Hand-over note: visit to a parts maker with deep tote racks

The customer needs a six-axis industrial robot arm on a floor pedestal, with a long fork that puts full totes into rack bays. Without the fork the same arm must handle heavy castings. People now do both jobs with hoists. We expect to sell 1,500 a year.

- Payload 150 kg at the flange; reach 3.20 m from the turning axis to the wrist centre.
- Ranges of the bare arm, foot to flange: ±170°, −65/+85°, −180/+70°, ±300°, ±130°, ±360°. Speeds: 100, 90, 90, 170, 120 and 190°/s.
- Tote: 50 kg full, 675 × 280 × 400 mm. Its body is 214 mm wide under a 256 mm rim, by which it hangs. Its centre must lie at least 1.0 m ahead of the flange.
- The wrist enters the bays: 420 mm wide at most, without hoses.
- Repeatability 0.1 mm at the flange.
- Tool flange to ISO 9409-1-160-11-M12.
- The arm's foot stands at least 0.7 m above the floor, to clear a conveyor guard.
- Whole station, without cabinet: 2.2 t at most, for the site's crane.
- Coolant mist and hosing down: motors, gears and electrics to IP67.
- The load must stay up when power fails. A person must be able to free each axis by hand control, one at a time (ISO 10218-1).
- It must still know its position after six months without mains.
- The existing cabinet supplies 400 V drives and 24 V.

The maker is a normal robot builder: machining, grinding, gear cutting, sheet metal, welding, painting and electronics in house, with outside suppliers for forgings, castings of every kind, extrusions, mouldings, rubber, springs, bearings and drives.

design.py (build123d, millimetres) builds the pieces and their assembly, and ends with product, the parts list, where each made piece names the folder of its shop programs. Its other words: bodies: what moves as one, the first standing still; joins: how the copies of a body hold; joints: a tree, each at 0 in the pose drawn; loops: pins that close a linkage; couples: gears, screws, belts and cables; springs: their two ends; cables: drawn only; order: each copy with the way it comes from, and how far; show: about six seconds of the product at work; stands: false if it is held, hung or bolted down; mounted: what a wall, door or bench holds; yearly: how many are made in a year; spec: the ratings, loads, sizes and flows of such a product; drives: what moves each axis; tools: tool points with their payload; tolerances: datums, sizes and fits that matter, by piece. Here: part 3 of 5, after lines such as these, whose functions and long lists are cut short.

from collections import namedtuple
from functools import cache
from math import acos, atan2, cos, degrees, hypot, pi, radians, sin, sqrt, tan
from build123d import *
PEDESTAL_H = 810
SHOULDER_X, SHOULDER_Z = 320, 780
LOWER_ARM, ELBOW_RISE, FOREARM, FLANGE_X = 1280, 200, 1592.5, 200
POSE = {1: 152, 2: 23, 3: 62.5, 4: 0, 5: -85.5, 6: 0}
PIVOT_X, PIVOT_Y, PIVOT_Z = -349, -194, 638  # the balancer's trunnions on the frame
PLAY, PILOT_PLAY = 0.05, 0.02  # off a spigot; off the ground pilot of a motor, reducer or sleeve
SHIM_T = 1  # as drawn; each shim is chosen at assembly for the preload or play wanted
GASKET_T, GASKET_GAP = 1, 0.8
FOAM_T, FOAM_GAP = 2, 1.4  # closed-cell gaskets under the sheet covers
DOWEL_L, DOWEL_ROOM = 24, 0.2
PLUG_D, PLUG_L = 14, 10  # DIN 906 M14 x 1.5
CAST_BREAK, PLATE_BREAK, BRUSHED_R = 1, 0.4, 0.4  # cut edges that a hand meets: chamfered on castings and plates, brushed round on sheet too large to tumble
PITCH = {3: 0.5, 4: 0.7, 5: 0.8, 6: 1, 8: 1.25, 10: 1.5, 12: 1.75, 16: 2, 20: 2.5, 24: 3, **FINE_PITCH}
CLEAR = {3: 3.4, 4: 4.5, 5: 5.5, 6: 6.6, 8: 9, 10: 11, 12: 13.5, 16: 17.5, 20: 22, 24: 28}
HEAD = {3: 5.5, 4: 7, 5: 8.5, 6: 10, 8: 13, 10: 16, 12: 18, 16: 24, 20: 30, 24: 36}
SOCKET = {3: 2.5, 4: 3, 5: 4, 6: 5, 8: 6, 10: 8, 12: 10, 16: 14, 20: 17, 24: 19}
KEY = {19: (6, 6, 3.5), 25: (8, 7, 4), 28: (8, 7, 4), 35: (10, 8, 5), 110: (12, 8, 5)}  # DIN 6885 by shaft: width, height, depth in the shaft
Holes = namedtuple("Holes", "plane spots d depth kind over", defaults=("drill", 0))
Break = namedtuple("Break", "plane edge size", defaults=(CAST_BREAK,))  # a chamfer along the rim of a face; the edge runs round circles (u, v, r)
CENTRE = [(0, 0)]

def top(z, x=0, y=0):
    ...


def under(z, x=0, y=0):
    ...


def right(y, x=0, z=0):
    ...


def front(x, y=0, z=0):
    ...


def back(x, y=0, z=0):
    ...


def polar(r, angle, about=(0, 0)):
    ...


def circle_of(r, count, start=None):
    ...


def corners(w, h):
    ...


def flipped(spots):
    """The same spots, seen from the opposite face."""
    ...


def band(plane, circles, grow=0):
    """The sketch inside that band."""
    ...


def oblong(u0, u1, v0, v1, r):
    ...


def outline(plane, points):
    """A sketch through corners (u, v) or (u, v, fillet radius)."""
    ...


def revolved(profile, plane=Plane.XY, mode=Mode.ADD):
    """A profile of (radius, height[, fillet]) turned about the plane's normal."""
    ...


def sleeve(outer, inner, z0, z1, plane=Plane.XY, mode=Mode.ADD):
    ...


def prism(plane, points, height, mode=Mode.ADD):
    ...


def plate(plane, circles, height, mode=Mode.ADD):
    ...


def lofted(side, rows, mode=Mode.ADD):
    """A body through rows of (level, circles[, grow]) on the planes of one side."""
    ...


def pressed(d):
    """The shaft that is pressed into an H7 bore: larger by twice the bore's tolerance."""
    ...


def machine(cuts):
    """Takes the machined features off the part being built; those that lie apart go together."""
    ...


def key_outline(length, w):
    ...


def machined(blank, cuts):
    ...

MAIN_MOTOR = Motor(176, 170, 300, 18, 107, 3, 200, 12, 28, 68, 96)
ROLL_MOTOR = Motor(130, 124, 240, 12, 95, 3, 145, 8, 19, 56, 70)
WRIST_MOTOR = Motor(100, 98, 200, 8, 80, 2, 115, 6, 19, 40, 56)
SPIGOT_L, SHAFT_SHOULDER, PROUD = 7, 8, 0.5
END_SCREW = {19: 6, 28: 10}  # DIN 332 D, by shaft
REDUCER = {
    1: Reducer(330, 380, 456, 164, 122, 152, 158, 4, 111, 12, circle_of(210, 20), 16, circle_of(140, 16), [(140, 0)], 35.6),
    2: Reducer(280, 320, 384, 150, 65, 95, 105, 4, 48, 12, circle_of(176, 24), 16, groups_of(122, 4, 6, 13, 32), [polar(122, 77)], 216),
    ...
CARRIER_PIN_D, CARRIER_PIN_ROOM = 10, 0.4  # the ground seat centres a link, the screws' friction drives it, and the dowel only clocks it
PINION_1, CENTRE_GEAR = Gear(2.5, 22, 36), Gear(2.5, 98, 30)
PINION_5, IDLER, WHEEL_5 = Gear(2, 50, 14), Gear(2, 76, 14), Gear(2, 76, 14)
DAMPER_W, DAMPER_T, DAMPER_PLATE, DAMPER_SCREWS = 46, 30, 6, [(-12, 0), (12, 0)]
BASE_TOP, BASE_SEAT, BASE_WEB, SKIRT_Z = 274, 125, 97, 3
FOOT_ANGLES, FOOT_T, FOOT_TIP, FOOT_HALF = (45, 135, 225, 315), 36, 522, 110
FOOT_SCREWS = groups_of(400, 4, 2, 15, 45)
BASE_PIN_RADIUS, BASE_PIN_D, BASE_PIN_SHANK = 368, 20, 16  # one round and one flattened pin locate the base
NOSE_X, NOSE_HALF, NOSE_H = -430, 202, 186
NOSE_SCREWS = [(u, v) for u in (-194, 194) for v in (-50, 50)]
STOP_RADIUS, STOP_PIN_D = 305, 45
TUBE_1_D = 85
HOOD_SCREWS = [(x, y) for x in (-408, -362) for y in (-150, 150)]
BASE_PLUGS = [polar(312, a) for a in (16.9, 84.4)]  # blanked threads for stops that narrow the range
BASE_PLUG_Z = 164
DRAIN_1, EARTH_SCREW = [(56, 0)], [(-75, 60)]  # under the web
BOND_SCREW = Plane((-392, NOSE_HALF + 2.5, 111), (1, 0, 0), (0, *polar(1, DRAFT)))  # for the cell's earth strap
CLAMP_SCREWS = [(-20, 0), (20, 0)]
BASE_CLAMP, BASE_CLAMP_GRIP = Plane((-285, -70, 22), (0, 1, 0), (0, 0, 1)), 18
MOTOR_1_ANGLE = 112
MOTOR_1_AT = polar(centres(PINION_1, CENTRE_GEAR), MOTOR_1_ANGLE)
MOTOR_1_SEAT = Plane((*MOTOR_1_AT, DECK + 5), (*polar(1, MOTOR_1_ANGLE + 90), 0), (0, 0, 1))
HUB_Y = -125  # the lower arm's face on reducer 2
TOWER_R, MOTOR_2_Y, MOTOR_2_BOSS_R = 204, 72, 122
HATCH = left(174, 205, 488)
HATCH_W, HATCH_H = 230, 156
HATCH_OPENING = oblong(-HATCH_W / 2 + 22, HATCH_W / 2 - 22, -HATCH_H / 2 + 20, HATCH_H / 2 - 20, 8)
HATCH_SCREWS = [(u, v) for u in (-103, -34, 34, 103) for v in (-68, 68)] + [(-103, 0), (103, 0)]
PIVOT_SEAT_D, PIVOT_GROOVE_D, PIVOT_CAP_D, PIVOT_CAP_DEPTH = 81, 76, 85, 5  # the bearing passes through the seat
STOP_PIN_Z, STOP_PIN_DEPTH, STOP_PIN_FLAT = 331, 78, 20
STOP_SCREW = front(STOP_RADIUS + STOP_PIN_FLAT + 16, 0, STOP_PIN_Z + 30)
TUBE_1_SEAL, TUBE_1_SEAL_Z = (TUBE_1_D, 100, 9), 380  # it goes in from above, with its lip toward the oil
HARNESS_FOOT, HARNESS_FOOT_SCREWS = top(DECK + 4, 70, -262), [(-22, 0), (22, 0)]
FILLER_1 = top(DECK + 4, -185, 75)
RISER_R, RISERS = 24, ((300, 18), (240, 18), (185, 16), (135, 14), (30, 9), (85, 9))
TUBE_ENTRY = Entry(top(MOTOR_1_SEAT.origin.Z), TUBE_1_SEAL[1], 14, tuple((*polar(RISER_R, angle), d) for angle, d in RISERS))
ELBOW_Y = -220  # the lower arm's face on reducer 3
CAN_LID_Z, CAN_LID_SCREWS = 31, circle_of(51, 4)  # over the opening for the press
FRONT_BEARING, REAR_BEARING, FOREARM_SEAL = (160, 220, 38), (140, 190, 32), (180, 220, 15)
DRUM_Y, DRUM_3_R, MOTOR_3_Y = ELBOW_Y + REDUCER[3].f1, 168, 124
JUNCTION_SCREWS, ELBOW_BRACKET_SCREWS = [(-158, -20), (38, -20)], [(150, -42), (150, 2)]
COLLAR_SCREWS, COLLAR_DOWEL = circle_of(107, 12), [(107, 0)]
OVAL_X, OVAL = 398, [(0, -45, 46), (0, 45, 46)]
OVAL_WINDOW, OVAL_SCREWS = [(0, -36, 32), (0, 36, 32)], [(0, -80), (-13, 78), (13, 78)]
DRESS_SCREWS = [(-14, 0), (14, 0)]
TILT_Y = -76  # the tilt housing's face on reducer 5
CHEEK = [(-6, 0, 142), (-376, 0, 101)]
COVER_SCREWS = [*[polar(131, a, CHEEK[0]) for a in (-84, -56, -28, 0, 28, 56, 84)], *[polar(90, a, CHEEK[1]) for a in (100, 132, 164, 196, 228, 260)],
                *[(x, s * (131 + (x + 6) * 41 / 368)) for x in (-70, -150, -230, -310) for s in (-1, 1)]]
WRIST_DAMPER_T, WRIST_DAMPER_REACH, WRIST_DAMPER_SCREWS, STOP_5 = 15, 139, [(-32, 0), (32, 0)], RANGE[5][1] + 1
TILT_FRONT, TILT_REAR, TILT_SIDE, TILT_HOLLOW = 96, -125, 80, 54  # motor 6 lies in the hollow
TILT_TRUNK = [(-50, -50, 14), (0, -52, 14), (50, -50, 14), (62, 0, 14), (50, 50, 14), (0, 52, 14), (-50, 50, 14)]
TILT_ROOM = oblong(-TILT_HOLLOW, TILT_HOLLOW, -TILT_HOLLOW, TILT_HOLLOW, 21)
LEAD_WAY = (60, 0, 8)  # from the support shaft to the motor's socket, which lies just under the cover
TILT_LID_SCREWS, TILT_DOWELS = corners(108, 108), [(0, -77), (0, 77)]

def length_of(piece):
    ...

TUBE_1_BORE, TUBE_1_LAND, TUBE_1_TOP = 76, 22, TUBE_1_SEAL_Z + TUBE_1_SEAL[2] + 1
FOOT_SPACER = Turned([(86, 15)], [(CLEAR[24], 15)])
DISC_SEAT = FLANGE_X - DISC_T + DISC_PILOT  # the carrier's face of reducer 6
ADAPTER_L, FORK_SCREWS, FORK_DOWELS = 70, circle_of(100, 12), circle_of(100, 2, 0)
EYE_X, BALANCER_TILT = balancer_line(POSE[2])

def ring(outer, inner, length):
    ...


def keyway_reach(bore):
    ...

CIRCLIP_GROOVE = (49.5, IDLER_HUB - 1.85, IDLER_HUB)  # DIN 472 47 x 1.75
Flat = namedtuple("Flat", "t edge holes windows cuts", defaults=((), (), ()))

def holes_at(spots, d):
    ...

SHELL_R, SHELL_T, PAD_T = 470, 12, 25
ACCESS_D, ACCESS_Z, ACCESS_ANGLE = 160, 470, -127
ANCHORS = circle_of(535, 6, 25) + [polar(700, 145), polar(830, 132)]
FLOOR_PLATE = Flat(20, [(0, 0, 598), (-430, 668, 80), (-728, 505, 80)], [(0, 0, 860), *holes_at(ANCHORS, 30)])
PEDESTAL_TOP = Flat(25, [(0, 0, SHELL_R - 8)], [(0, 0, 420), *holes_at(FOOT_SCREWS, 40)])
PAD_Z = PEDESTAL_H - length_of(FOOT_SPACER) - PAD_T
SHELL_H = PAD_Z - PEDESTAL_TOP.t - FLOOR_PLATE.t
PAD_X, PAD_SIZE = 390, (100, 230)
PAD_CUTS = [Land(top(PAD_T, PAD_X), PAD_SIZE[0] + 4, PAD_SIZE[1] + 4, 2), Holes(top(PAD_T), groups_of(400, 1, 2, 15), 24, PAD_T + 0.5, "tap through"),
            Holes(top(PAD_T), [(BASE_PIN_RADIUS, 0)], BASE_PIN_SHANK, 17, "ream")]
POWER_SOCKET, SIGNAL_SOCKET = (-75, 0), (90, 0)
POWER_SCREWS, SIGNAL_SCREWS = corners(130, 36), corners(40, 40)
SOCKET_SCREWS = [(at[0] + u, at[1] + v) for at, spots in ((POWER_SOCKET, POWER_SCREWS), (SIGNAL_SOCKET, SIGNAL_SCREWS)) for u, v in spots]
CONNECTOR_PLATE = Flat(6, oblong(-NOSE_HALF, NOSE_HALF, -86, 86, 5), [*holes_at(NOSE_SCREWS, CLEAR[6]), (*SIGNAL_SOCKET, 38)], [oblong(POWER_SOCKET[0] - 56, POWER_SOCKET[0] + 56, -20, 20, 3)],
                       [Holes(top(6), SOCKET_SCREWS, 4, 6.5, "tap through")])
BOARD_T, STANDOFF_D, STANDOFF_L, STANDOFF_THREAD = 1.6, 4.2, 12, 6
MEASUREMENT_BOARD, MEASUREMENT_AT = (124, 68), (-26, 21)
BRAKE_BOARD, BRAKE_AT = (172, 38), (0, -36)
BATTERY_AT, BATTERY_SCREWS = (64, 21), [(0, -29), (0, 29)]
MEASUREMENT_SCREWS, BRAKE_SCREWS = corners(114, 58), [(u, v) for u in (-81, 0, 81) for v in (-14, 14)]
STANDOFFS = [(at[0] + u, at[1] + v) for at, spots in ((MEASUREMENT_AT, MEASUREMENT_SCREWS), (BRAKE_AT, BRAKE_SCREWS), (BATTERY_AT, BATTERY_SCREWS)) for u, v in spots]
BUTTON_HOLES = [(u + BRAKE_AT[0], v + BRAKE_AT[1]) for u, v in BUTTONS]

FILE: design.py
BOARD_COVER = Flat(3, oblong(-HATCH_W / 2, HATCH_W / 2, -HATCH_H / 2, HATCH_H / 2, 14),
                   [*holes_at(HATCH_SCREWS, CLEAR[6]), *holes_at(BUTTON_HOLES, 6)], cuts=[Holes(top(3), STANDOFFS, STANDOFF_D, 3.5)])
# Each brake button lies 5.5 deep in a well of the guard, which takes a fingertip and nothing broader (ISO 10218-1)
GUARD_SCREWS, BUTTON_WELL_D = HATCH_SCREWS[2:6:2], 16
BUTTON_GUARD = Flat(8, [(*BUTTON_HOLES[0], 17), *[(*spot, 10) for spot in GUARD_SCREWS], (*BUTTON_HOLES[-1], 17)], holes_at(BUTTON_HOLES, BUTTON_WELL_D), cuts=[Holes(top(8), GUARD_SCREWS, CLEAR[6], 8.5)])
BOARD_GASKET = Flat(FOAM_T, BOARD_COVER.edge, holes_at(HATCH_SCREWS, CLEAR[6]), [HATCH_OPENING])
WRIST_GASKET = Flat(GASKET_T, CHEEK, holes_at(COVER_SCREWS, CLEAR[6]), [[(u, v, r - 20) for u, v, r in CHEEK]])
OVAL_COVER = Flat(3, OVAL, holes_at(OVAL_SCREWS, CLEAR[6]))
OVAL_GASKET = Flat(FOAM_T, OVAL, OVAL_COVER.holes, [OVAL_WINDOW])
CAN_LID = Flat(3, [(0, 0, 60)], holes_at(CAN_LID_SCREWS, CLEAR[6]))
TILT_LID = Flat(3, TILT_TRUNK, holes_at(TILT_LID_SCREWS, CLEAR[6]))
TILT_GASKET = Flat(FOAM_T, TILT_TRUNK, TILT_LID.holes, [[*TILT_ROOM[:2], LEAD_WAY, *TILT_ROOM[2:]]])
BEAM_W, BEAM_H, BEAM_WALL, BEAM_L, BEAM_Y, BEAM_Z = 30, 110, 3, 1382, 125, -43
FORK_HALF = BEAM_Y + BEAM_W / 2
FORK_PLATE = Flat(15, [(-FORK_HALF, -107, 5), (FORK_HALF, -107, 5), (FORK_HALF, 14, 5), (0, 0, 111), (-FORK_HALF, 14, 5)], [(0, 0, 181)], cuts=[
    Holes(top(15), FORK_SCREWS, 8, 15.5, "tap through"), Holes(top(15), FORK_DOWELS[:1], 8, 15.5, "ream through"), Holes(top(15), FORK_DOWELS[1:], 8 + DOWEL_ROOM, 15.5)])
# A lip on each beam's tip stops the tote's rim; the fork sinks by more than its height to draw back
LIP_H = 12
FORK_TIP = Flat(6, oblong(-BEAM_W / 2, BEAM_W / 2, -BEAM_H / 2, BEAM_H / 2 + LIP_H, 2))
FORK_DECK = Flat(6, oblong(-325, 325, BEAM_W - FORK_HALF, FORK_HALF - BEAM_W, 2))  # it ends just behind the tote's rim, so that the free tips spread little
BEAM_HOLES = [(36, -22), (36, 22), (340, -22), (340, 22), (480, 0), (620, 0)]


def profile_of(plane, circles):
    if len(circles) > 1:
        return band(plane, circles)
    return Face(Wire.make_circle(circles[0][2], Plane(plane.from_local_coords(circles[0][:2]), plane.x_dir, plane.z_dir)))


def pierce(plane, holes, t):
    if holes:
        extrude([profile_of(plane, [(u, v, d / 2)]) for u, v, d in holes], t, dir=plane.z_dir, mode=Mode.SUBTRACT)


def flat(piece):
    with BuildPart() as part:
        extrude(profile_of(Plane.XY, piece.edge), piece.t, dir=(0, 0, 1))
        pierce(Plane.XY, piece.holes, piece.t)
        for window in piece.windows:
            plate(Plane.XY, window, piece.t, Mode.SUBTRACT)
        machine(piece.cuts)
    return part.part


def brushed(piece):
    with BuildPart() as part:
        add(flat(piece))
        fillet(part.faces().sort_by(Axis.Z)[-1].outer_wire().edges(), BRUSHED_R)
    return part.part

def upper_rim(piece):
    return Break(top(piece.t), piece.edge, PLATE_BREAK)


def make_floor_plate():
    return machined(flat(FLOOR_PLATE), [upper_rim(FLOOR_PLATE)])


def make_pedestal_top():
    return machined(flat(PEDESTAL_TOP), [upper_rim(PEDESTAL_TOP)])


def make_pedestal_shell():
    """Rolled, with its seam opposite the access hole."""
    with BuildPart() as part:
        sleeve(2 * SHELL_R, 2 * (SHELL_R - SHELL_T), 0, SHELL_H)
        middle = SHELL_R - SHELL_T / 2
        loft([Face(Wire(Edge.make_ellipse(r * tan(ACCESS_D / 2 / middle), ACCESS_D / 2, back(-r, 0, ACCESS_Z - FLOOR_PLATE.t)))) for r in (middle - 20, middle + 20)], mode=Mode.SUBTRACT)
        fillet(part.edges().filter_by(GeomType.BSPLINE).filter_by(lambda edge: edge.length > 2 * SHELL_T), BRUSHED_R)  # both lips of the access hole
        fillet(part.edges().group_by(Axis.Z)[-1].sort_by(SortBy.LENGTH)[-1], BRUSHED_R)
    return part.part


@cache
def make_pedestal_pad():
    with BuildPart() as part:
        prism(top(0, PAD_X), corners(*PAD_SIZE), PAD_T)
        machine(PAD_CUTS[1:])
    return part.part


def make_connector_plate():
    return brushed(CONNECTOR_PLATE)


def make_board_cover():
    return flat(BOARD_COVER)


def make_button_guard():
    return flat(BUTTON_GUARD)


def make_board_gasket():
    return flat(BOARD_GASKET)


def make_wrist_gasket():
    return flat(WRIST_GASKET)


def make_oval_cover():
    return flat(OVAL_COVER)


def make_oval_gasket():
    return flat(OVAL_GASKET)


def make_tilt_cover():
    return flat(TILT_LID)


def make_tilt_gasket():
    return flat(TILT_GASKET)


def make_balancer_lid():
    return flat(CAN_LID)


def make_fork_plate():
    return flat(FORK_PLATE)


def make_fork_tip():
    return flat(FORK_TIP)


def make_fork_deck():
    return brushed(FORK_DECK)


def make_fork_beam():
    with BuildPart() as part:
        prism(front(0), corners(BEAM_W, BEAM_H), BEAM_L)
        prism(front(0), corners(BEAM_W - 2 * BEAM_WALL, BEAM_H - 2 * BEAM_WALL), BEAM_L, Mode.SUBTRACT)
        pierce(right(BEAM_W / 2), holes_at(BEAM_HOLES, CLEAR[6]), BEAM_W)
    return part.part


def bare_board(size, screws):
    return flat(Flat(BOARD_T, oblong(-size[0] / 2, size[0] / 2, -size[1] / 2, size[1] / 2, 2), holes_at(screws, 3.2)))


def make_measurement_board():
    return bare_board(MEASUREMENT_BOARD, MEASUREMENT_SCREWS)


def make_brake_release_board():
    return bare_board(BRAKE_BOARD, BRAKE_SCREWS)


# ---------------------------------------------------------------- bent pieces: a foot toward -y, a bend that starts at y = 0, and a leg
# leg: the corners of the leg from the bend's +x end round to its -x end, measured from where the bend ends
Bent = namedtuple("Bent", "w foot foot_holes angle leg leg_holes", defaults=((),))
SHEET_T, BEND_R = 3, 3
SCREW_TO_BEND = 16
GUARD_SCREW_TO_BEND, HOOD_END = 11, -668
CONNECTOR_GUARD = Bent(166, 22, holes_at([(v, -GUARD_SCREW_TO_BEND) for _, v in NOSE_SCREWS[:2]], CLEAR[6]), 90, [(83, 222, 4), (-83, 222, 4)])
CONNECTOR_HOOD = Bent(426, 322, holes_at([(y, HOOD_END - x) for x, y in HOOD_SCREWS], CLEAR[6]), 90, [(213, 16, 4), (-213, 16, 4)])
HARNESS_CLAMP, ELBOW_CLAMP = ((-87, 102), 43), ((0, 58), 90)  # on the brackets' legs: middle and angle


def clamp_holes(middle, angle):
    return holes_at([polar(u, angle, middle) for u, _ in CLAMP_SCREWS], CLEAR[6])


HARNESS_BRACKET = Bent(76, 40, holes_at([(u, -SCREW_TO_BEND) for u, _ in HARNESS_FOOT_SCREWS], CLEAR[8]), 90,
                       [(38, 14), (-58, 110, 3), (-50, 118, 3), (-68, 138, 3), (-124, 86, 3), (-106, 66, 3), (-82, 88, 3), (-22, 26, 5), (-38, 14)], clamp_holes(*HARNESS_CLAMP))
ELBOW_BRACKET = Bent(120, 30, holes_at([(u, -SCREW_TO_BEND) for u in (-22, 22)], CLEAR[8]), 70, [(60, 96, 12), (-60, 96, 12)], holes_at([(-34, 62), (34, 62)], 28) + clamp_holes(*ELBOW_CLAMP))
DRESS_H = 82
DRESS_BRACKET = Bent(54, 30, holes_at([(u, -SCREW_TO_BEND) for u, _ in DRESS_SCREWS], CLEAR[8]), 90, [(27, DRESS_H + 27, 22), (-27, DRESS_H + 27, 22)], [(0, DRESS_H, 36)])


def leg_plane(piece):
    """The outer face of the leg, from where the bend ends."""
    y, z = polar(BEND_R + SHEET_T, piece.angle - 90, (0, BEND_R + SHEET_T))
    return Plane((0, y, z), (1, 0, 0), (0, *polar(1, piece.angle + 90)))


def bent(piece):
    half = piece.w / 2
    with BuildPart() as part:
        prism(Plane.XY, [(-half, 0), (-half, -piece.foot, 4), (half, -piece.foot, 4), (half, 0)], SHEET_T)
        revolve(outline(right(0, 0, SHEET_T / 2), corners(piece.w, SHEET_T)), Axis((0, 0, SHEET_T + BEND_R), (1, 0, 0)), piece.angle)
        prism(leg_plane(piece), [(half, 0), *piece.leg, (-half, 0)], SHEET_T)
        pierce(Plane.XY, piece.foot_holes, SHEET_T)
        pierce(leg_plane(piece), piece.leg_holes, SHEET_T)
    return part.part


def make_connector_guard():
    return bent(CONNECTOR_GUARD)


def make_connector_hood():
    with BuildPart() as part:
        add(bent(CONNECTOR_HOOD))
        fillet(part.edges().group_by(Axis.Y)[0].filter_by(Axis.X), BRUSHED_R)  # the rounds run on all along the rim
    return part.part


def make_harness_bracket():
    return bent(HARNESS_BRACKET)


def make_elbow_bracket():
    return bent(ELBOW_BRACKET)


def make_dress_bracket():
    return bent(DRESS_BRACKET)


# ---------------------------------------------------------------- standard parts
FOOT_WASHER, SAFETY_WASHER, SEALING_WASHER = (44, 25, 4), (16, 10.5, 1.5), (11, 6.2, 1)
END_WASHERS = {6: (25, 6.4, 2), 10: (40, 10.5, 4), 12: (50, 13, 4)}
SHIMS = {"Second shaft": (55.6, 45, SHIM_T), "Third shaft": (71.6, 56, SHIM_T), "Forearm": (170, REAR_BEARING[0] + PLAY, SHIM_T)}


def hexagon(across):
    return circle_of(across / sqrt(3), 6)


@cache
def make_screw(d, length):
    """ISO 4762, class 12.9."""
    r, head = d / 2, HEAD[d] / 2
    with BuildPart() as part:
        revolved([(0, -length), (0.9 * r, -length), (r, 0.1 * r - length), (r, 0), (head, 0), (head, 0.9 * d), (head - 0.1 * d, d), (0, d)])
        prism(top(0.45 * d), hexagon(SOCKET[d]), d, Mode.SUBTRACT)
    return part.part


@cache
def make_dowel(d, length):
    with BuildPart() as part:
        revolved([(0, 0), (0.4 * d, 0), (d / 2, 0.1 * d), (d / 2, length - 0.1 * d), (0.4 * d, length), (0, length)])
    return part.part


def make_key(seat):
    with BuildPart() as part:
        plate(seat.plane.offset(-seat.depth), key_outline(seat.length, seat.w), KEY[round(2 * seat.plane.origin.X)][1])
    return part.part


def race(size):
    """Where a bearing's rolling elements, drawn with the inner ring, meet its outer ring."""
    bore, outer, w = size
    shoulder, crown = bore / 2 + 0.17 * (outer - bore), bore / 2 + 0.38 * (outer - bore)
    return shoulder, crown, w


@cache
def make_inner_ring(size):
    shoulder, crown, w = race(size)
    with BuildPart() as part:
        revolved([(size[0] / 2, 0, 0.9), (shoulder, 0), (shoulder, 0.2 * w), (crown, 0.2 * w), (crown, 0.8 * w), (shoulder, 0.8 * w), (shoulder, w), (size[0] / 2, w, 0.9)])
    return part.part


@cache
def make_outer_ring(size):
    shoulder, crown, w = race(size)
    lip, gap = (shoulder + 2 * crown) / 3, 0.03
    with BuildPart() as part:
        revolved([(size[1] / 2, 0, 0.9), (size[1] / 2, w, 0.9), (lip, w), (lip, 0.8 * w + gap), (crown + gap, 0.8 * w + gap), (crown + gap, 0.2 * w - gap), (lip, 0.2 * w - gap), (lip, 0)])
    return part.part


@cache
def make_seal(size):
    """A radial shaft seal."""
    lip, outer, w = size[0] / 2, size[1] / 2, size[2]
    with BuildPart() as part:
        revolved([(outer, 0), (outer, w), (lip + 1, w), (lip, 0.3 * w), (lip, 0.1 * w), (lip + 2.5, 0.1 * w), (lip + 3, w - 2.5), (outer - 2.5, w - 2.5), (outer - 2.5, 0)])
    return part.part


def groove_d(seat, cord):
    return round(seat - 1.65 * cord, 1)


@cache
def make_o_ring(seat, cord):
    with BuildPart() as part:
        Torus((groove_d(seat, cord) + cord) / 2, cord / 2)
    return part.part


def o_ring_groove(seat, cord, z):
    sleeve(seat + 1, groove_d(seat, cord), z - 0.68 * cord, z + 0.68 * cord, mode=Mode.SUBTRACT)


@cache
def make_grub(d, length):
    """A set screw, or a taper plug whose taper is left out"""
    with BuildPart() as part:
        revolved([(0, -length), (0.44 * d, -length), (d / 2, 0.06 * d - length), (d / 2, 0), (0, 0)])
        prism(top(-min(4.7, length / 2)), hexagon(d / 2), 5, Mode.SUBTRACT)
    return part.part


@cache
def make_button_boot():
    with BuildPart() as part:
        revolved([(0, -0.8), (3, -0.8), (3.5, 0), (3, 0), (3, SHEET_T), (5.5, SHEET_T), (5, SHEET_T + 2.5, 1.5), (0, SHEET_T + 2.5)])
    return part.part


@cache
def make_grommet():
    with BuildPart() as part:
        revolved([(14.5, -3, 1), (18, -3), (19.5, 0), (18, 0), (18, SHEET_T), (22, SHEET_T), (22, SHEET_T + 3, 1), (14.5, SHEET_T + 3, 1)])
    return part.part


def make_tube_bush():
    r = TUBE_1_BORE / 2
    with BuildPart() as part:
        revolved([(r - 2, -20), (r - 1, -20), (r, -17), (r, 0), (r + 6, 0), (r + 6, 6, 1), (r - 2, 6, 6)])
    return part.part


def make_entry_plug(entry):
    # Its screws draw two plates together, so that the rubber swells against bore and cables; drawn as one body
    r = entry.d / 2 + 0.5
    with BuildPart() as part:
        revolved([(0, -entry.length), (r, -entry.length, 1), (r, 0), (entry.d / 2 + 5, 0), (entry.d / 2 + 5, 3), (0, 3)])
        pierce(top(-entry.length), entry.holes, entry.length + 3)
    return part.part


CLAMP_L, CLAMP_H, CLAMP_AXIS, CLAMP_THREAD, STRAND_PITCH = 30, 34, 20, 9, 20
HARNESS_STRANDS = tuple((STRAND_PITCH * k, 0, 18) for k in (-1, 0, 1))
RISER_STRANDS = tuple((STRAND_PITCH * (k - (len(RISERS) - 1) / 2), 0, d) for k, (_, d) in enumerate(RISERS))


@cache
def make_cable_clamp(strands):
    # Two rubber-lined halves on a tapped base, closed round the harness on the bench; drawn as one body
    half = STRAND_PITCH * (len(strands) + 1) / 2
    with BuildPart() as part:
        plate(Plane.XY, oblong(-half, half, -CLAMP_L / 2, CLAMP_L / 2, 4), CLAMP_H)
        pierce(right(CLAMP_L / 2, 0, CLAMP_AXIS), strands, CLAMP_L)
        pierce(Plane.XY, holes_at(CLAMP_SCREWS, 6), CLAMP_THREAD)
    return part.part


@cache
def make_standoff():
    return flat(Flat(STANDOFF_L, [(0, 0, STANDOFF_D / 2)], cuts=[Holes(top(STANDOFF_L), CENTRE, 3, STANDOFF_THREAD, "flat")]))


@cache
def make_pivot_cap():
    r = pressed(PIVOT_CAP_D) / 2
    with BuildPart() as part:
        revolved([(r - 3, 0), (r, 0), (r, 8, 1), (0, 8), (0, 6), (r - 3, 6)])
    return part.part


def make_base_pin(flattened):
    r, height = (BASE_PIN_D - PILOT_PLAY) / 2, length_of(FOOT_SPACER) + 17
    with BuildPart() as part:
        revolved([(0, -16), (pressed(BASE_PIN_SHANK) / 2, -16, 1), (pressed(BASE_PIN_SHANK) / 2, 0), (r, 0), (r, height - 6), (r - 2, height), (0, height)])
        for s in (-1, 1) if flattened else ():
            prism(top(3), [(s * 7, 0), (s * 2, -r - 1), (s * 12, -r - 1), (s * 12, r + 1), (s * 2, r + 1)], height, Mode.SUBTRACT)
    return part.part


def make_circlip():
    d, _, face = CIRCLIP_GROOVE
    with BuildPart() as part:
        sleeve(d, d - 8, face - 1.75, face)
        prism(top(0, d / 2), corners(16, 12), face, Mode.SUBTRACT)
    return part.part


def make_earth_lug():
    return flat(Flat(2, [(-20, 0, 4), (0, 0, 8)], holes_at(CENTRE, 8.4)))


@cache
def make_blanking_plug():
    with BuildPart() as part:
        revolved([(0, -12), (8, -12), (8, 0), (12, 0), (12, 6, 1), (0, 6)])
        prism(top(-1), hexagon(8), 8, Mode.SUBTRACT)
    return part.part


def buffer(length, w, t, spots):
    """The screws' heads bear on its steel back."""
    return flat(Flat(t, oblong(-length / 2, length / 2, -w / 2, w / 2, 4), holes_at(spots, CLEAR[6]), cuts=[Holes(top(t), spots, 11, t - DAMPER_PLATE, "flat")]))


@cache
def make_damper():
    return buffer(DAMPER_W, DAMPER_W, DAMPER_T, DAMPER_SCREWS)


@cache
def make_wrist_damper():
    return buffer(84, 32, WRIST_DAMPER_T, WRIST_DAMPER_SCREWS)


@cache
def make_anchor():
    with BuildPart() as part:
        revolved([(0, 0), (12, 0), (12, FLOOR_PLATE.t), (28, FLOOR_PLATE.t), (28, FLOOR_PLATE.t + 5), (12, FLOOR_PLATE.t + 5), (12, FLOOR_PLATE.t + 38, 1), (0, FLOOR_PLATE.t + 38)])
        prism(top(FLOOR_PLATE.t + 5), hexagon(36), 21)
    return part.part


def make_power_socket():
    with BuildPart() as part:
        plate(Plane.XY, oblong(-71, 71, -25, 25, 4), 5)
        plate(top(-22), oblong(-55, 55, -19, 19, 3), 52)
        plate(top(14), oblong(-51, 51, -15, 15, 2), 16, Mode.SUBTRACT)
        pierce(Plane.XY, holes_at(POWER_SCREWS, CLEAR[4]), 5)
    return part.part


def make_signal_socket():
    with BuildPart() as part:
        plate(Plane.XY, oblong(-26, 26, -26, 26, 4), 5)
        revolved([(0, -22), (18, -22), (18, 26), (15, 26), (15, 12), (0, 12)])
        pierce(Plane.XY, holes_at(SIGNAL_SCREWS, CLEAR[4]), 5)
    return part.part


JUNCTION_BOX, JUNCTION_H = oblong(-144, 24, -72, 32, 8), 52


def make_junction_box():
    with BuildPart() as part:
        plate(Plane.XY, [(*spot, 11) for spot in JUNCTION_SCREWS], 4)
        lofted(top, [(0, JUNCTION_BOX), (JUNCTION_H - 12, JUNCTION_BOX), (JUNCTION_H - 11, JUNCTION_BOX, 1), (JUNCTION_H - 2, JUNCTION_BOX, 1), (JUNCTION_H, JUNCTION_BOX, -1)])
        pierce(Plane.XY, holes_at(JUNCTION_SCREWS, CLEAR[8]), 4)
    return part.part


def make_battery():
    with BuildPart() as part:
        plate(Plane.XY, [(*spot, 5) for spot in BATTERY_SCREWS], BOARD_T)
        plate(Plane.XY, oblong(-22, 22, -24, 24, 4), 20)
        pierce(Plane.XY, holes_at(BATTERY_SCREWS, 3.2), BOARD_T)
    return part.part


def make_tote():
    """It hangs between the beams on the ledge under its rim."""
    tub = oblong(-300, 300, -107, 107, 24)
    with BuildPart() as part:
        lofted(top, [(-340, oblong(-255, 290, -82, 82, 24)), (-315, oblong(-282, 297, -98, 98, 24)), (0, tub)])
        plate(Plane.XY, oblong(-330, 310, -128, 128, 20), 50)
        plate(top(50), oblong(-350, 325, -138, 138, 20), 10)
        lofted(top, [(-337, oblong(-253, 288, -80, 80, 22)), (-313, oblong(-279, 294, -95, 95, 22)), (3, tub, -3)], Mode.SUBTRACT)
        plate(top(3), oblong(-327, 307, -125, 125, 18), 80, Mode.SUBTRACT)
    return part.part


# ---------------------------------------------------------------- servo motors: flange on z = 0, shaft toward -z
def feather(shaft, z0, z1, mode=Mode.ADD):
    """A parallel key on a bought shaft, or the way for one."""
    reach = keyway_reach(shaft) - (0.3 if mode == Mode.ADD else 0)
    prism(top(z0), [(shaft / 2 - 3, -KEY[shaft][0] / 2), (reach, -KEY[shaft][0] / 2), (reach, KEY[shaft][0] / 2), (shaft / 2 - 3, KEY[shaft][0] / 2)], z1 - z0, mode)


def motor_plug(m):
    """The middle of the face of the motor's keyed socket; the wrist motors have theirs on the rear end."""
    return (24, 0, m.length + 9) if m == WRIST_MOTOR else (m.body / 2 + 22, 0, 0.86 * m.length)


@cache
def make_motor_housing(m):
    half, body, journal, room = m.frame / 2, m.body / 2, m.shaft / 2 + 3, 0.44 * m.body
    plug_x, _, plug_z = motor_plug(m)
    with BuildPart() as part:
        prism(Plane.XY, corners(m.frame, m.frame), m.flange)
        sleeve(m.circle + 2.7 * m.screw, 0, 0, m.flange, mode=Mode.INTERSECT)
        pierce(Plane.XY, holes_at(circle_of(m.circle / 2, 4), CLEAR[m.screw]), m.flange)
        prism(top(m.flange), circle_of(body / cos(pi / 8), 8), 0.8 * m.length - m.flange)
        revolved([(0, -SPIGOT_L), ((m.spigot - PILOT_PLAY) / 2, -SPIGOT_L, 0.6), ((m.spigot - PILOT_PLAY) / 2, 1), (body - 2, 1), (body - 2, m.length, 0.12 * half), (0, m.length)])
        flutes = [(*polar(hypot(body, v), 90 * k + degrees(atan2(v, body))), 0.05 * m.body) for k in (1, 2, 3) for v in (-0.12 * m.body, 0, 0.12 * m.body)]
        pierce(top(m.flange + 6), flutes, 0.7 * m.length - m.flange)
        if m == WRIST_MOTOR:
            plate(front(-plug_x, 0, plug_z), oblong(-24, 24, -11, 9, 2), 2 * plug_x)
        else:
            plate(front(body - 6, 0, plug_z), oblong(-0.18 * m.body, 0.18 * m.body, -0.15 * m.body, 0.15 * m.body, 4), plug_x - body + 6)
        o_ring_groove(m.spigot, m.cord, -SPIGOT_L / 2)
        rooms = [(r, f * m.length) for f0, f1 in ((0.08, 0.62), (0.68, 0.96)) for r, f in ((journal, f0), (room, f0), (room, f1), (journal, f1))]
        revolved([(0, -SPIGOT_L), (journal, -SPIGOT_L), *rooms[:-1], (0, 0.96 * m.length)], mode=Mode.SUBTRACT)
    return part.part


@cache
def make_motor_stator(m):
    with BuildPart() as part:
        sleeve(0.88 * m.body, m.rotor + 1.6, 0.14 * m.length, 0.56 * m.length)
        sleeve(0.78 * m.body, m.rotor + 6, 0.09 * m.length, 0.61 * m.length)
    return part.part


@cache
def make_motor_rotor(m):
    shaft, journal, collar = m.shaft / 2, m.shaft / 2 + 2.97, m.shaft / 2 + 8
    z0, z1, z2, z3 = 0.08 * m.length + 0.1, 0.14 * m.length, 0.56 * m.length, 0.62 * m.length - 0.1
    with BuildPart() as part:
        revolved([(0, -m.shaft_l), (shaft, -m.shaft_l, 0.8), (shaft, -SHAFT_SHOULDER), (journal, -SHAFT_SHOULDER), (journal, z0), (collar, z0), (collar, z1), (m.rotor / 2, z1), (m.rotor / 2, z2), (collar, z2), (collar, z3),
                  (journal, z3), (journal, 0.94 * m.length), (0, 0.94 * m.length)])
        sleeve(0.66 * m.body, 0, 0.69 * m.length, 0.71 * m.length)  # brake disc
        feather(m.shaft, 1 - m.shaft_l, -12)
        pierce(top(-m.shaft_l), holes_at(CENTRE, END_SCREW[m.shaft]), 2.2 * END_SCREW[m.shaft])
    return part.part


@cache
def make_motor_brake(m):
    with BuildPart() as part:
        sleeve(0.88 * m.body, m.shaft + 12, 0.71 * m.length + 0.3, 0.85 * m.length)
    return part.part


@cache
def make_motor_resolver(m):
    with BuildPart() as part:
        sleeve(m.shaft + 34, m.shaft + 7, 0.85 * m.length, 0.93 * m.length)
    return part.part


# ---------------------------------------------------------------- cycloidal reducers: carrier's face on z = 0, input toward +z
ECCENTRIC = 1.2
DISC_ROOM, CARRIER_BACK = (0.32, 0.62), 0.8  # shares of the length
CENTRE_GEAR_Z, GEAR_5_Y = 340, -144
STUB_5_END = TILT_Y - GEAR_5_Y + WHEEL_5.width - PROUD


def main_bearing_places(r):
    return 0.14 * r.length, 0.64 * r.length


def main_bearing_size(r):
    return r.carrier - 3, r.carrier + 0.5 * (r.body - r.carrier), 0.13 * r.length


def crank_circle(r):
    return circle_of((r.carrier + r.bore) / 4, 3, 0)


def crank_d(r):
    return 0.14 * (r.carrier - r.bore)


def posts(axis):
    r = REDUCER[axis]
    return holes_at(r.out_spots, 15) if axis == 5 else holes_at(circle_of((r.carrier + r.bore) / 4 + 3, 3), 0.24 * (r.carrier - r.bore))


def out_thread_l(r):
    return min(1.75 * r.out_screw + 2, round(DISC_ROOM[0] * r.length) - 4)


@cache
def make_reducer_case(axis):
    r = REDUCER[axis]
    pilot = (r.body - PILOT_PLAY) / 2
    with BuildPart() as part:
        revolved([(r.carrier / 2 + 1, 0.1 * r.length), (pilot, 0.1 * r.length, 1), (pilot, r.f0), (r.flange / 2, r.f0, 1), (r.flange / 2, r.f1), (pilot, r.f1),
                  (pilot, r.length, 1), (r.carrier / 2 + 1, r.length)])
        _, outer, w = main_bearing_size(r)
        for z in main_bearing_places(r):
            sleeve(outer, 0, z, z + w, mode=Mode.SUBTRACT)
        o_ring_groove(r.body, r.cord, r.ring)
        pierce(top(r.f0), holes_at(r.case_spots, CLEAR[r.case_screw]), r.f1 - r.f0)
    return part.part


@cache
def make_reducer_bearing(axis):
    bore, outer, w = main_bearing_size(REDUCER[axis])
    return ring(outer, bore, w)


@cache
def make_reducer_carrier(axis):
    r = REDUCER[axis]
    z0, z1, z2 = DISC_ROOM[0] * r.length, DISC_ROOM[1] * r.length, round(CARRIER_BACK * r.length) + 1
    with BuildPart() as part:
        revolved([(r.bore / 2 * (axis == 1), 0), ((r.carrier - PLAY) / 2, 0, 0.8), ((r.carrier - PLAY) / 2, z0), (r.bore / 2 * (axis == 1), z0)])
        extrude([profile_of(top(z0), [(u, v, d / 2)]) for u, v, d in posts(axis)], z1 - z0, dir=(0, 0, 1))
        sleeve(r.carrier - PLAY, r.bore, z1, z2)
        bore, outer, w = main_bearing_size(r)
        for z in main_bearing_places(r):
            sleeve(outer, bore - 0.06, z - 0.03, z + w + 0.03, mode=Mode.SUBTRACT)
        if axis not in MOTOR_BEHIND:
            sleeve(r.bore + 12.06, 0, z1 + 2.97, z2 - 2.97, mode=Mode.SUBTRACT)
        pierce(top(z1), holes_at(crank_circle(r), crank_d(r)), z2 - z1)
        pierce(Plane.XY, holes_at(r.pin, CARRIER_PIN_D + CARRIER_PIN_ROOM), DOWEL_L / 2 + 2)
        if axis == 5:
            pierce(Plane.XY, holes_at(r.out_spots, CLEAR[r.out_screw]), z2)
        else:
            pierce(Plane.XY, holes_at(r.out_spots, r.out_screw), out_thread_l(r) + 2)
    return part.part


@cache
def make_reducer_disc(axis):
    # A cycloid disc about its own middle; its lobes are left plain
    r = REDUCER[axis]
    return flat(Flat(0.14 * r.length, [(0, 0, r.carrier / 2 - ECCENTRIC)], [(0, 0, r.bore + 4), *holes_at(crank_circle(r), crank_d(r) + 6), *[(u, v, d + 3 * ECCENTRIC) for u, v, d in posts(axis)]]))


def disc_places(r):
    return [Pos(ECCENTRIC, 0, 0.325 * r.length), Pos(-ECCENTRIC, 0, 0.475 * r.length)]


@cache
def make_reducer_crank(axis):
    r = REDUCER[axis]
    with BuildPart() as part:
        sleeve(crank_d(r), 0, DISC_ROOM[0] * r.length, 0.96 * r.length)
        for place in disc_places(r):
            sleeve(crank_d(r) + 6, 0, 0, 0.14 * r.length, Plane(place))
        sleeve((r.carrier - r.bore) / 2, 0, 0.85 * r.length, 0.94 * r.length)  # planet wheel, at its pitch circle
    return part.part


MOTOR_BEHIND = {2: (MAIN_MOTOR, MOTOR_2_Y - HUB_Y), 3: (MAIN_MOTOR, MOTOR_3_Y - ELBOW_Y), 6: (WRIST_MOTOR, DISC_SEAT - TILT_FRONT)}
INPUT_SCREW = {MAIN_MOTOR: (28, 45), WRIST_MOTOR: (6, 16)}  # from its head to the shaft's end, and its length
PILOT_BEARING, PILOT_Z = (REDUCER[3].bore, 30, 10), 90  # in the carrier, for the nose of axis 3's long input gear


def input_screw_z(axis):
    m, face = MOTOR_BEHIND[axis]
    return face - m.shaft_l - INPUT_SCREW[m][0]


@cache
def make_reducer_input(axis):
    """The sun gear: a hollow sleeve on axis 1, a stub on axis 5, else a keyed socket that is screwed against the shoulder of the motor's shaft."""
    r = REDUCER[axis]
    with BuildPart() as part:
        if axis not in MOTOR_BEHIND:
            sleeve(r.bore + 12, r.bore - 4, DISC_ROOM[1] * r.length + 3, round(CARRIER_BACK * r.length) - 2)  # its bearing in the carrier
        if axis == 1:
            seat = CENTRE_GEAR_Z - BASE_SEAT
            sleeve(r.bore - 0.06, TUBE_1_D + 6, 8, seat)
            sleeve(r.bore + 10, TUBE_1_D + 6, seat - 10, seat)
            sleeve(110.02, TUBE_1_D + 6, seat, seat + CENTRE_GEAR.width)
            feather(110, seat, seat + CENTRE_GEAR.width - 1)
        elif axis == 5:
            seat = TILT_Y - GEAR_5_Y
            sleeve(r.bore - 0.06, 0, 0.4 * r.length, seat)
            sleeve(19, 0, seat, STUB_5_END)
            pierce(under(STUB_5_END), holes_at(CENTRE, END_SCREW[19]), 2.2 * END_SCREW[19])
            feather(19, seat, seat + WHEEL_5.width - 1)
        else:
            m, face = MOTOR_BEHIND[axis]
            screw = END_SCREW[m.shaft]
            sleeve(r.bore - 1, CLEAR[screw], input_screw_z(axis), face - SHAFT_SHOULDER)
            if axis == 3:
                way, nose, shoulder = HEAD[screw] / 2 + 1, (PILOT_BEARING[1] - PLAY) / 2, PILOT_Z + PILOT_BEARING[2] + 2
                revolved([(way, PILOT_Z - 4), (nose - 2, PILOT_Z - 4), (nose, PILOT_Z), (nose, shoulder), ((r.bore - 1) / 2, shoulder), ((r.bore - 1) / 2, input_screw_z(axis)), (way, input_screw_z(axis))])
            sleeve(m.shaft, 0, face - m.shaft_l - PROUD, face, mode=Mode.SUBTRACT)
            feather(m.shaft, face - m.shaft_l, face, Mode.SUBTRACT)
    return part.part


FRAME = Pos(0, 0, PEDESTAL_H)
BASE = FRAME * Rot(0, 0, -POSE[1])
ARM = FRAME * Pos(SHOULDER_X, 0, SHOULDER_Z) * Rot(0, POSE[2], 0)
HOUSING = ARM * Pos(0, 0, LOWER_ARM) * Rot(0, POSE[3], 0) * Pos(0, 0, ELBOW_RISE)
ROLLED = HOUSING * Rot(POSE[4], 0, 0)
WRIST = ROLLED * Pos(FOREARM, 0, 0)
TILT = WRIST * Rot(0, POSE[5], 0)
TOOL = TILT * Rot(POSE[6], 0, 0)
BALANCER = FRAME * Pos(PIVOT_X, PIVOT_Y, PIVOT_Z) * Rot(0, -BALANCER_TILT, 0)
SHAFT = ROLLED * Rot(0, 90, 0)

WHITE, GREY, BLACK, STEEL = "#ecebee paint", "#80837d paint", "black paint", "steel"
PIECES, PLACES, BODIES, JOINS, ORDER = {}, {}, {"base": []}, [], []


def on(link, plane, turn=0):
    return link * plane.location * Rot(0, 0, turn)


def spread(place, spots):
    return [place * Pos(*spot) for spot in spots]


def point(place, *at):
    return list((place * Pos(*at or (0, 0, 0))).position)


def heading(place, *way):
    return list((Vector(point(place, *way or (0, 0, 1))) - place.position).normalized())


def made(name, material, finish, threads=()):
    PIECES[name] = {"folder": name.lower().replace(" ", "_"), "material": material, "finish": finish, **({"threads": threads} if threads else {})}
    return name


def bought(name, sold_as, **facts):
    PIECES[name] = {"bought": sold_as, **facts}
    return name


def thread(male, d, start, end):
    return {"male": male, "d": d, "pitch": PITCH[d], "from": list(start), "to": list(end)}


def male_threads(piece):
    return [thread(True, d, (0, 0, tip), (0, 0, shoulder)) for d, tip, shoulder in piece.threads]


def copies(name, body, *places):
    """Enters copies of a piece on a body, and gives their names."""
    before = len(PLACES.setdefault(name, []))
    PLACES[name] += places
    names = [f"{name}-{before + k + 1}" for k in range(len(places))]
    BODIES.setdefault(body, []).extend(names)
    return names


def put(steps, names, way, travel):
    steps.append({"put": names, "from": way, "travel": travel} if any("put" in step for step in steps) else {"put": names})


def fit(steps, name, body, places, travel=150, way=(0, 0, 1), join=None):
    """One step of assembly: copies come in from "way" in their own frame. join: (copy, kind). Gives the first copy's name."""
    places = places if isinstance(places, list) else [places]
    names = copies(name, body, *places)
    put(steps, names, heading(places[0], *way), travel)
    JOINS.extend([copy, *join] for copy in names if join)
    return names[0]


def by_path(steps, *moves):
    """The last step's copies come in by these moves, given from their places outward."""
    steps.append({"put": steps.pop()["put"], "path": [list(move) for move in moves]})


def from_aside(steps, way, travel, lift):
    """The last step's copies come in sideways, this far off their places."""
    by_path(steps, Vector(steps[-1]["from"]) * lift, Vector(way) * travel)


def fit_group(steps, name, own_steps, way, travel):
    steps.append({"group": name, "steps": own_steps})
    put(steps, ["@" + name], way, travel)


def screws(steps, d, length, body, place, spots, finish=WHITE, sunk=0):
    name = bought(f"Screw M{d}x{length}, " + ("thread lock" if d > 3 else "nylon patch"), f"ISO4762 M{d}x{length}", finish=finish)
    return fit(steps, name, body, spread(place, spots), length + sunk + 5)


def dowels(steps, d, body, place, spots, host, length=DOWEL_L):
    # Dowels, bushes, shaft seals, end caps and entry plugs are sold oversize for their bores, and drawn as fitted
    fit(steps, bought(f"Dowel {d}x{length}", f"ISO2338 {d}x{length}"), body, spread(place * Pos(0, 0, -length / 2), spots), 30, join=(host, "press"))


def damper(steps, name, body, place, spots):
    fit(steps, name, body, place, 40)
    screws(steps, 6, 16, body, place * Pos(0, 0, DAMPER_PLATE), spots, sunk=DAMPER_T)


def cable_clamp(steps, body, place, grip, *moves, strands=HARNESS_STRANDS, sealed=False):
    """A clamp that is screwed on from behind, through this much metal; moves lie in its own frame. sealed: that metal is the wall of a dry room."""
    name = bought(f"Cable clamp for {len(strands)}", f"rubber-lined cable clamp for {len(strands)} cables, base tapped M6", material="aluminium", finish="aluminium", grams=50 * len(strands),
                  threads=[thread(False, 6, (*spot, 0), (*spot, CLAMP_THREAD)) for spot in CLAMP_SCREWS])
    fit(steps, name, body, place, 30)
    if moves:
        by_path(steps, *[Vector(point(place, *move)) - place.position for move in moves])
    if sealed:
        bought("Sealing washer", "self-centring bonded seal M6, stainless steel and NBR, {1} x {0} x {2}".format(*SEALING_WASHER), material="stainless steel 304", finish=STEEL)
        fit(steps, "Sealing washer", body, spread(on(place, under(-grip)), CLAMP_SCREWS), 20)
        grip += SEALING_WASHER[2]
    screws(steps, 6, grip + CLAMP_THREAD - 2, body, on(place, under(-grip)), CLAMP_SCREWS)


def entry_plug(steps, name, entry, body, link, host):
    bought(name, f"split compression seal for cables, IP67, {entry.d} x {entry.length}", material=RUBBER, finish="black rubber")
    fit(steps, name, body, on(link, entry.plane), 30, join=(host, "press"))


def oil_plugs(steps, body, place, spots=CENTRE):
    name = bought("Oil plug", "taper plug DIN 906 M14 x 1.5 with thread sealant", finish="blackened steel", material="steel", grams=10, threads=[thread(True, PLUG_D, (0, 0, 0), (0, 0, -PLUG_L))])
    fit(steps, name, body, spread(place, spots), 20)


def end_screw(steps, d, body, place):
    """A washer and screw on the end of a shaft."""
    size = END_WASHERS[d]
    fit(steps, bought(f"End washer M{d}", "large washer {1} x {0} x {2}".format(*size), material="steel", finish=STEEL), body, place, 20)
    screws(steps, d, 12 if d == 6 else 20, body, place * Pos(0, 0, size[2]), CENTRE)


def end_thread(shaft, z, way):
    return {"threads": [thread(False, END_SCREW[shaft], (0, 0, z), (0, 0, z + way * 2 * END_SCREW[shaft]))]}


def shim(steps, name, body, place):
    sold_as = "shim ring DIN 988 {1:.0f} x {0} x {2}".format(*SHIMS[name])
    fit(steps, bought(f"{name} shim", sold_as, material="steel", finish=STEEL), body, place, 120)


def o_ring(steps, body, place, seat, cord, way):
    # Squeezed by 17%. Named by its bore as stretched in the groove; the next smaller stock size is bought
    size = f"{groove_d(seat, cord):g}x{cord:g}"
    fit(steps, bought(f"O-ring for {seat}", "ORING " + size, material=RUBBER), body, place, 90, way)


def seal(steps, name, size, body, place, host, way=(0, 0, 1), travel=40):
    return fit(steps, bought(name, "radial shaft seal {} x {} x {}".format(*size), material=RUBBER, finish="black rubber"), body, place, travel, way, (host, "press"))

def bearing(steps, name, sold_as, size, place, inner, outer, way=(0, 0, 1), travel=100):
    """inner, outer: the body of that ring, and the copy that it is pressed on or into, or None for a push fit."""
    grams = round(0.0055 * pi / 4 * (size[1] ** 2 - size[0] ** 2) * size[2] / 2)
    rings = []
    for side, (body, host) in (("inner", inner), ("outer", outer)):
        rings += copies(bought(f"{name} {side} ring", sold_as + " {} x {} x {}".format(*size), material="bearing steel 100Cr6", finish=STEEL, grams=grams), body, place)
        if host:
            JOINS.append([rings[-1], host, "press"])
    put(steps, rings, heading(place, *way), travel)


MOTORS = {
    MAIN_MOTOR: ("Main motor", "AC servo motor 400 V 35 N m 3300 rpm 18 A with resolver, thermistor and 24 V brake 70 N m", 27000),
    ROLL_MOTOR: ("Roll motor", "AC servo motor 400 V 14 N m 3000 rpm 8 A with resolver, thermistor and 24 V brake 20 N m", 13000),
    WRIST_MOTOR: ("Wrist motor", "AC servo motor 400 V 8 N m 3400 rpm 5 A with resolver, thermistor and 24 V brake 12 N m", 7500),
}
REDUCER_GRAMS = {1: 92000, 2: 78000, 3: 56000, 5: 11500, 6: 6500}


def motor(steps, axis, m, body, place, turn=0, travel=120, way=(0, 0, 1)):
    """A motor with its O-ring."""
    name, sold_as, grams = MOTORS[m]
    names = []
    for part, share, material, finish in (("housing", 0.2, "aluminium", WHITE), ("stator", 0.42, "copper", "copper"), ("brake", 0.14, "steel", "blackened steel"), ("resolver", 0.01, "steel", "brass")):
        names += copies(bought(f"{name} {part}", sold_as, grams=round(grams * share), material=material, finish=finish), body, place)
    names += copies(bought(f"{name} rotor", sold_as, grams=round(grams * 0.23), material="steel", finish=STEEL, **end_thread(m.shaft, -m.shaft_l, 1)), f"motor {axis} rotor", place * Rot(0, 0, turn))
    put(steps, names, heading(place, *way), travel)
    o_ring(steps, body, place * Pos(0, 0, -SPIGOT_L / 2), m.spigot, m.cord, (0, 0, -1))


def mount_pinion(steps, axis, m, place):
    face = place * Pos(0, 0, -m.shaft_l - PROUD)
    fit(steps, gear(f"Pinion {axis}"), f"motor {axis} rotor", face, m.shaft_l, DOWN)
    end_screw(steps, END_SCREW[m.shaft], f"motor {axis} rotor", on(face, under(0)))


def mount_motor(steps, axis, m, body, place, pinion=False, turn=0):
    """The motor takes its O-ring and its pinion, or the reducer's input gear, on the bench, and is then screwed on."""
    bench, reach = [], MOTOR_BEHIND[axis][1] if axis in MOTOR_BEHIND else m.shaft_l + 30
    motor(bench, axis, m, body, place, turn)
    if pinion:
        mount_pinion(bench, axis, m, place * Rot(0, 0, turn))
    elif axis in MOTOR_BEHIND:
        sun = place * Pos(0, 0, -reach)
        fit(bench, reducer_part(axis, "input gear"), f"motor {axis} rotor", sun, m.shaft_l, DOWN)
        screws(bench, END_SCREW[m.shaft], INPUT_SCREW[m][1], f"motor {axis} rotor", on(sun, under(input_screw_z(axis))), CENTRE, sunk=input_screw_z(axis))
    fit_group(steps, f"motor {axis}", bench, heading(place), reach)
    screws(steps, m.screw, {12: 35, 8: 25, 6: 16}[m.screw], body, place * Pos(0, 0, m.flange), circle_of(m.circle / 2, 4))


def reducer_part(axis, part, finish=STEEL, **facts):
    r, sun = REDUCER[axis], 0.06 if axis in (1, 3) else 0.014
    share = {"case": 0.32, "carrier": 0.452 - sun, "main bearing": 0.02, "cycloid disc": 0.07, "crank": 0.016, "input gear": sun, "pilot bearing": 0.001}[part]
    sold_as = f"cycloidal reducer {r.flange} x {r.length}, ratio {r.ratio:g}, with angular contact main bearings and oil seal"
    return bought(f"Reducer {axis} {part}", sold_as, grams=round(REDUCER_GRAMS[axis] * share), material="steel", finish=finish, **facts)


def reducer(axis, case, carrier, sun=None):
    """The steps that lay a reducer on the bench and give it its O-ring. case, carrier, and a sun that has its own bearing: (body, place)."""
    r, steps = REDUCER[axis], []
    tapped = {} if axis == 5 else {"threads": [thread(False, r.out_screw, (*spot, 0), (*spot, out_thread_l(r))) for spot in r.out_spots]}
    parts = [(reducer_part(axis, "case", "blackened steel" if axis == 6 else WHITE), case, [Pos()]), (reducer_part(axis, "carrier", "blackened steel", **tapped), carrier, [Pos()]),
             (reducer_part(axis, "main bearing"), case, [Pos(0, 0, z) for z in main_bearing_places(r)]), (reducer_part(axis, "cycloid disc"), carrier, disc_places(r)),
             (reducer_part(axis, "crank"), carrier, [Pos(*spot) for spot in crank_circle(r)])]
    if sun:
        parts.append((reducer_part(axis, "input gear", **end_thread(19, STUB_5_END, -1) if axis == 5 else {}), sun, [Pos()]))
    if axis == 3:
        parts.append((reducer_part(axis, "pilot bearing"), carrier, [Pos(0, 0, PILOT_Z)]))
    put(steps, [copy for name, (body, place), offsets in parts for copy in copies(name, body, *[place * offset for offset in offsets])], None, 0)
    o_ring(steps, case[0], case[1] * Pos(0, 0, r.ring), r.body, r.cord, (0, 0, 1 if r.ring > r.f1 else -1))
    return steps


def case_screws(steps, axis, length, body, place):
    r = REDUCER[axis]
    screws(steps, r.case_screw, length, body, on(place, under(r.f0) if r.ring > r.f1 else top(r.f1)), r.case_spots)


def collar_screws(plane):
    for side in (1, -1):
        screws(ORDER, 12, 45, "forearm", on(SHAFT, plane), [spot for spot in COLLAR_SCREWS if side * spot[0] > 0])
        from_aside(ORDER, heading(SHAFT, side, 0, 0), 200, 120)


def gear(name):
    return made(name, "case-hardening steel 16MnCr5", STEEL)


def meshed(driver, turn, start, driven, end):
    """The angle at which a gear at "end" meshes with one that stands at "start", turned by "turn"."""
    line = degrees(atan2(end[1] - start[1], end[0] - start[0]))
    return line + 180 + (180 - (turn - line) * driver.teeth) / driven.teeth


IRON, PLATE, SHEET, C45, ALLOY, ALUMINIUM = "ductile iron", "mild steel S235", "steel DC01", "steel C45", "alloy steel 42CrMo4", "aluminium 6061-T6"
RUBBER, FOAM = "rubber NBR", "foam"
UP, DOWN = [0, 0, 1], (0, 0, -1)

# ---- pedestal, MIG welded
PAD_PLACES = [Rot(0, 0, a - POSE[1]) * Pos(0, 0, PAD_Z) for a in FOOT_ANGLES]
fit(ORDER, made("Floor plate", PLATE, GREY), "base", Pos())
fit(ORDER, made("Pedestal shell", PLATE, GREY), "base", Pos(0, 0, FLOOR_PLATE.t) * Rot(0, 0, ACCESS_ANGLE + 180), join=("Floor plate-1", "weld"))
fit(ORDER, made("Pedestal top", PLATE, GREY), "base", Pos(0, 0, PAD_Z - PEDESTAL_TOP.t) * Rot(0, 0, -POSE[1]), join=("Pedestal shell-1", "weld"))
fit(ORDER, made("Pedestal pad", PLATE, GREY), "base", PAD_PLACES, join=("Pedestal top-1", "weld"))
fit(ORDER, bought("Floor anchor", "bonded anchor M24 with washer and nut", material="steel", finish="zinc steel"), "base", spread(Pos(), ANCHORS))
fit(ORDER, made("Foot spacer", C45, "zinc steel"), "base", spread(on(BASE, top(-length_of(FOOT_SPACER))), FOOT_SCREWS))
for name, form, k in (("Round base pin", "B", 0), ("Flattened base pin", "C", 2)):
    bought(name, f"locating pin DIN 6321 {form} {BASE_PIN_D}", material="steel", finish="blackened steel")
    fit(ORDER, name, "base", PAD_PLACES[k] * Pos(BASE_PIN_RADIUS, 0, PAD_T), 30, join=(f"Pedestal pad-{k + 1}", "press"))

# Thread lock also seals the few threads that open into oil.

# ---- axis 1: built upside down, from the frame to the base
REDUCER_1 = on(FRAME, top(BASE_SEAT))
bench, column = reducer(1, ("frame", REDUCER_1), ("base", on(BASE, top(BASE_SEAT))), ("axis 1 input", REDUCER_1)), []
fit(bench, gear("Centre gear"), "axis 1 input", on(FRAME, top(CENTRE_GEAR_Z)), join=("Reducer 1 input gear-1", "press"))
fit(column, made("Frame", IRON, WHITE), "frame", FRAME)
fit_group(column, "reducer 1", bench, DOWN, 200)
case_screws(column, 1, 50, "frame", REDUCER_1)
fit(column, made("Stop pin", ALLOY, "blackened steel"), "frame", on(FRAME, under(STOP_PIN_Z + STOP_PIN_DEPTH, STOP_RADIUS), 90))
fit(column, bought("Set screw M10x16, thread lock", "ISO4026 M10x16", finish="blackened steel"), "frame", on(FRAME, STOP_SCREW), 25)
bench = []
fit(bench, made("Base", IRON, WHITE), "base", BASE)
fit(bench, made("Cable tube 1", PLATE, "blackened steel"), "base", on(BASE, top(BASE_WEB)), 200, join=("Base-1", "press"))
dowels(bench, CARRIER_PIN_D, "base", on(BASE, top(BASE_SEAT)), REDUCER[1].pin, "Base-1")
oil_plugs(bench, "base", on(BASE, under(BASE_WEB)), DRAIN_1)
EARTH_POINT = on(BASE, under(BASE_WEB)) * Pos(*EARTH_SCREW[0])
fit(bench, bought("Earth lug", "ring cable lug M8, 6 mm2", material="copper", finish="nickel"), "base", EARTH_POINT, 20)
screws(bench, 8, 12, "base", EARTH_POINT * Pos(0, 0, 2), CENTRE, "zinc steel")
bought("Tube bush", f"push-in edge protecting bush for tube, bore {TUBE_1_BORE}", material="nylon", finish="black plastic")
fit(bench, "Tube bush", "base", on(BASE, under(BASE_WEB)), 30, join=("Cable tube 1-1", "press"))
BASE_GRIP = on(BASE, BASE_CLAMP)
cable_clamp(bench, "base", BASE_GRIP, BASE_CLAMP_GRIP, (0, 0, 2), (0, -60, 0), (0, 0, -80), strands=RISER_STRANDS)
fit_group(column, "base with its tube", bench, DOWN, 330)
screws(column, 16, 55, "base", on(BASE, under(BASE_WEB)), REDUCER[1].out_spots)
seal(column, "Tube seal 1", TUBE_1_SEAL, "frame", on(FRAME, top(TUBE_1_SEAL_Z)), "Frame-1")
entry_plug(column, "Tube entry plug", TUBE_ENTRY, "frame", FRAME, "Frame-1")
fit_group(ORDER, "base and frame", column, UP, 200)
bought("Foot washer", "ISO7089 M24", finish="blackened steel")
bought("Foot screw", "socket cap screw M24 x 100, class 8.8", material="steel", finish="blackened steel", threads=[thread(True, 24, (0, 0, -40), (0, 0, -100))])
for k, angle in enumerate(FOOT_ANGLES):
    for name, z in (("Foot washer", FOOT_T), ("Foot screw", FOOT_T + 4)):
        fit(ORDER, name, "base", spread(on(BASE, top(z)), FOOT_SCREWS[2 * k:2 * k + 2]))
        from_aside(ORDER, heading(BASE, *polar(1, 90 if angle < 180 else -90) if 90 < angle < 270 else polar(1, angle), 0.6), 500, 104)
MOTOR_1 = on(FRAME, MOTOR_1_SEAT)
mount_motor(ORDER, 1, MAIN_MOTOR, "frame", MOTOR_1, True, meshed(CENTRE_GEAR, 0, (0, 0), PINION_1, MOTOR_1_AT) - MOTOR_1_ANGLE - 90)
oil_plugs(ORDER, "frame", on(FRAME, FILLER_1))
bought("Blanking plug", "screw-in blanking plug M16", finish="black plastic", material="nylon", grams=5, threads=[thread(True, 16, (0, 0, 0), (0, 0, -12))])
fit(ORDER, "Blanking plug", "base", spread(on(BASE, top(BASE_PLUG_Z)), BASE_PLUGS), 20)

# ---- connector box
NOSE = on(BASE, back(NOSE_X - CONNECTOR_PLATE.t, 0, NOSE_H / 2))
fit(ORDER, made("Connector plate", PLATE, "zinc steel"), "base", NOSE * Pos(0, 0, -CONNECTOR_PLATE.t))
fit(ORDER, made("Connector guard", SHEET, "zinc steel"), "base", [NOSE * Rot(0, 0, a) * Pos(0, NOSE_SCREWS[-1][0] + GUARD_SCREW_TO_BEND) for a in (-90, 90)])
screws(ORDER, 6, 16, "base", NOSE * Pos(0, 0, SHEET_T), NOSE_SCREWS)
fit(ORDER, bought("Power socket", "keyed heavy-duty connector IP67, potted to its harness, 32 poles and earth, 500 V 40 A", material="aluminium", finish="grey paint", grams=380), "base", NOSE * Pos(*POWER_SOCKET))
fit(ORDER, bought("Signal socket", "keyed circular connector IP67, potted to its harness, 12 poles, 60 V 7 A", material="aluminium", finish="nickel", grams=90), "base", NOSE * Pos(*SIGNAL_SOCKET))
screws(ORDER, 4, 10, "base", NOSE * Pos(0, 0, 5), SOCKET_SCREWS, "zinc steel")
fit(ORDER, made("Connector hood", SHEET, WHITE), "base", on(BASE, under(NOSE_H + SHEET_T, HOOD_END), 90), 20, DOWN)
screws(ORDER, 6, 16, "base", on(BASE, top(NOSE_H + SHEET_T)), HOOD_SCREWS)
screws(ORDER, 6, 10, "base", on(BASE, BOND_SCREW), CENTRE)

# ---- boards, behind their cover on the tower
DOOR, bench = on(FRAME, HATCH.offset(FOAM_GAP)), []
BOARDS = on(DOOR, under(SHEET_T - STANDOFF_L))
MEASUREMENT, BATTERY = (BOARDS * Pos(u, -v) for u, v in (MEASUREMENT_AT, BATTERY_AT))
BRAKE_RELEASE = DOOR * Pos(*BRAKE_AT, SHEET_T - STANDOFF_L - BOARD_T)
fit(bench, made("Board cover", SHEET, WHITE), "frame", DOOR)
bought("Standoff", f"blind self-clinching standoff M3 x {STANDOFF_L}", material="steel", finish=WHITE, threads=[thread(False, 3, (0, 0, STANDOFF_L), (0, 0, STANDOFF_L - STANDOFF_THREAD))])
fit(bench, "Standoff", "frame", spread(on(DOOR, under(SHEET_T)), flipped(STANDOFFS)), 20, DOWN, ("Board cover-1", "press"))
bought("Button boot", "snap-in sealing boot for a push button, hole 6", material="silicone", finish="black rubber")
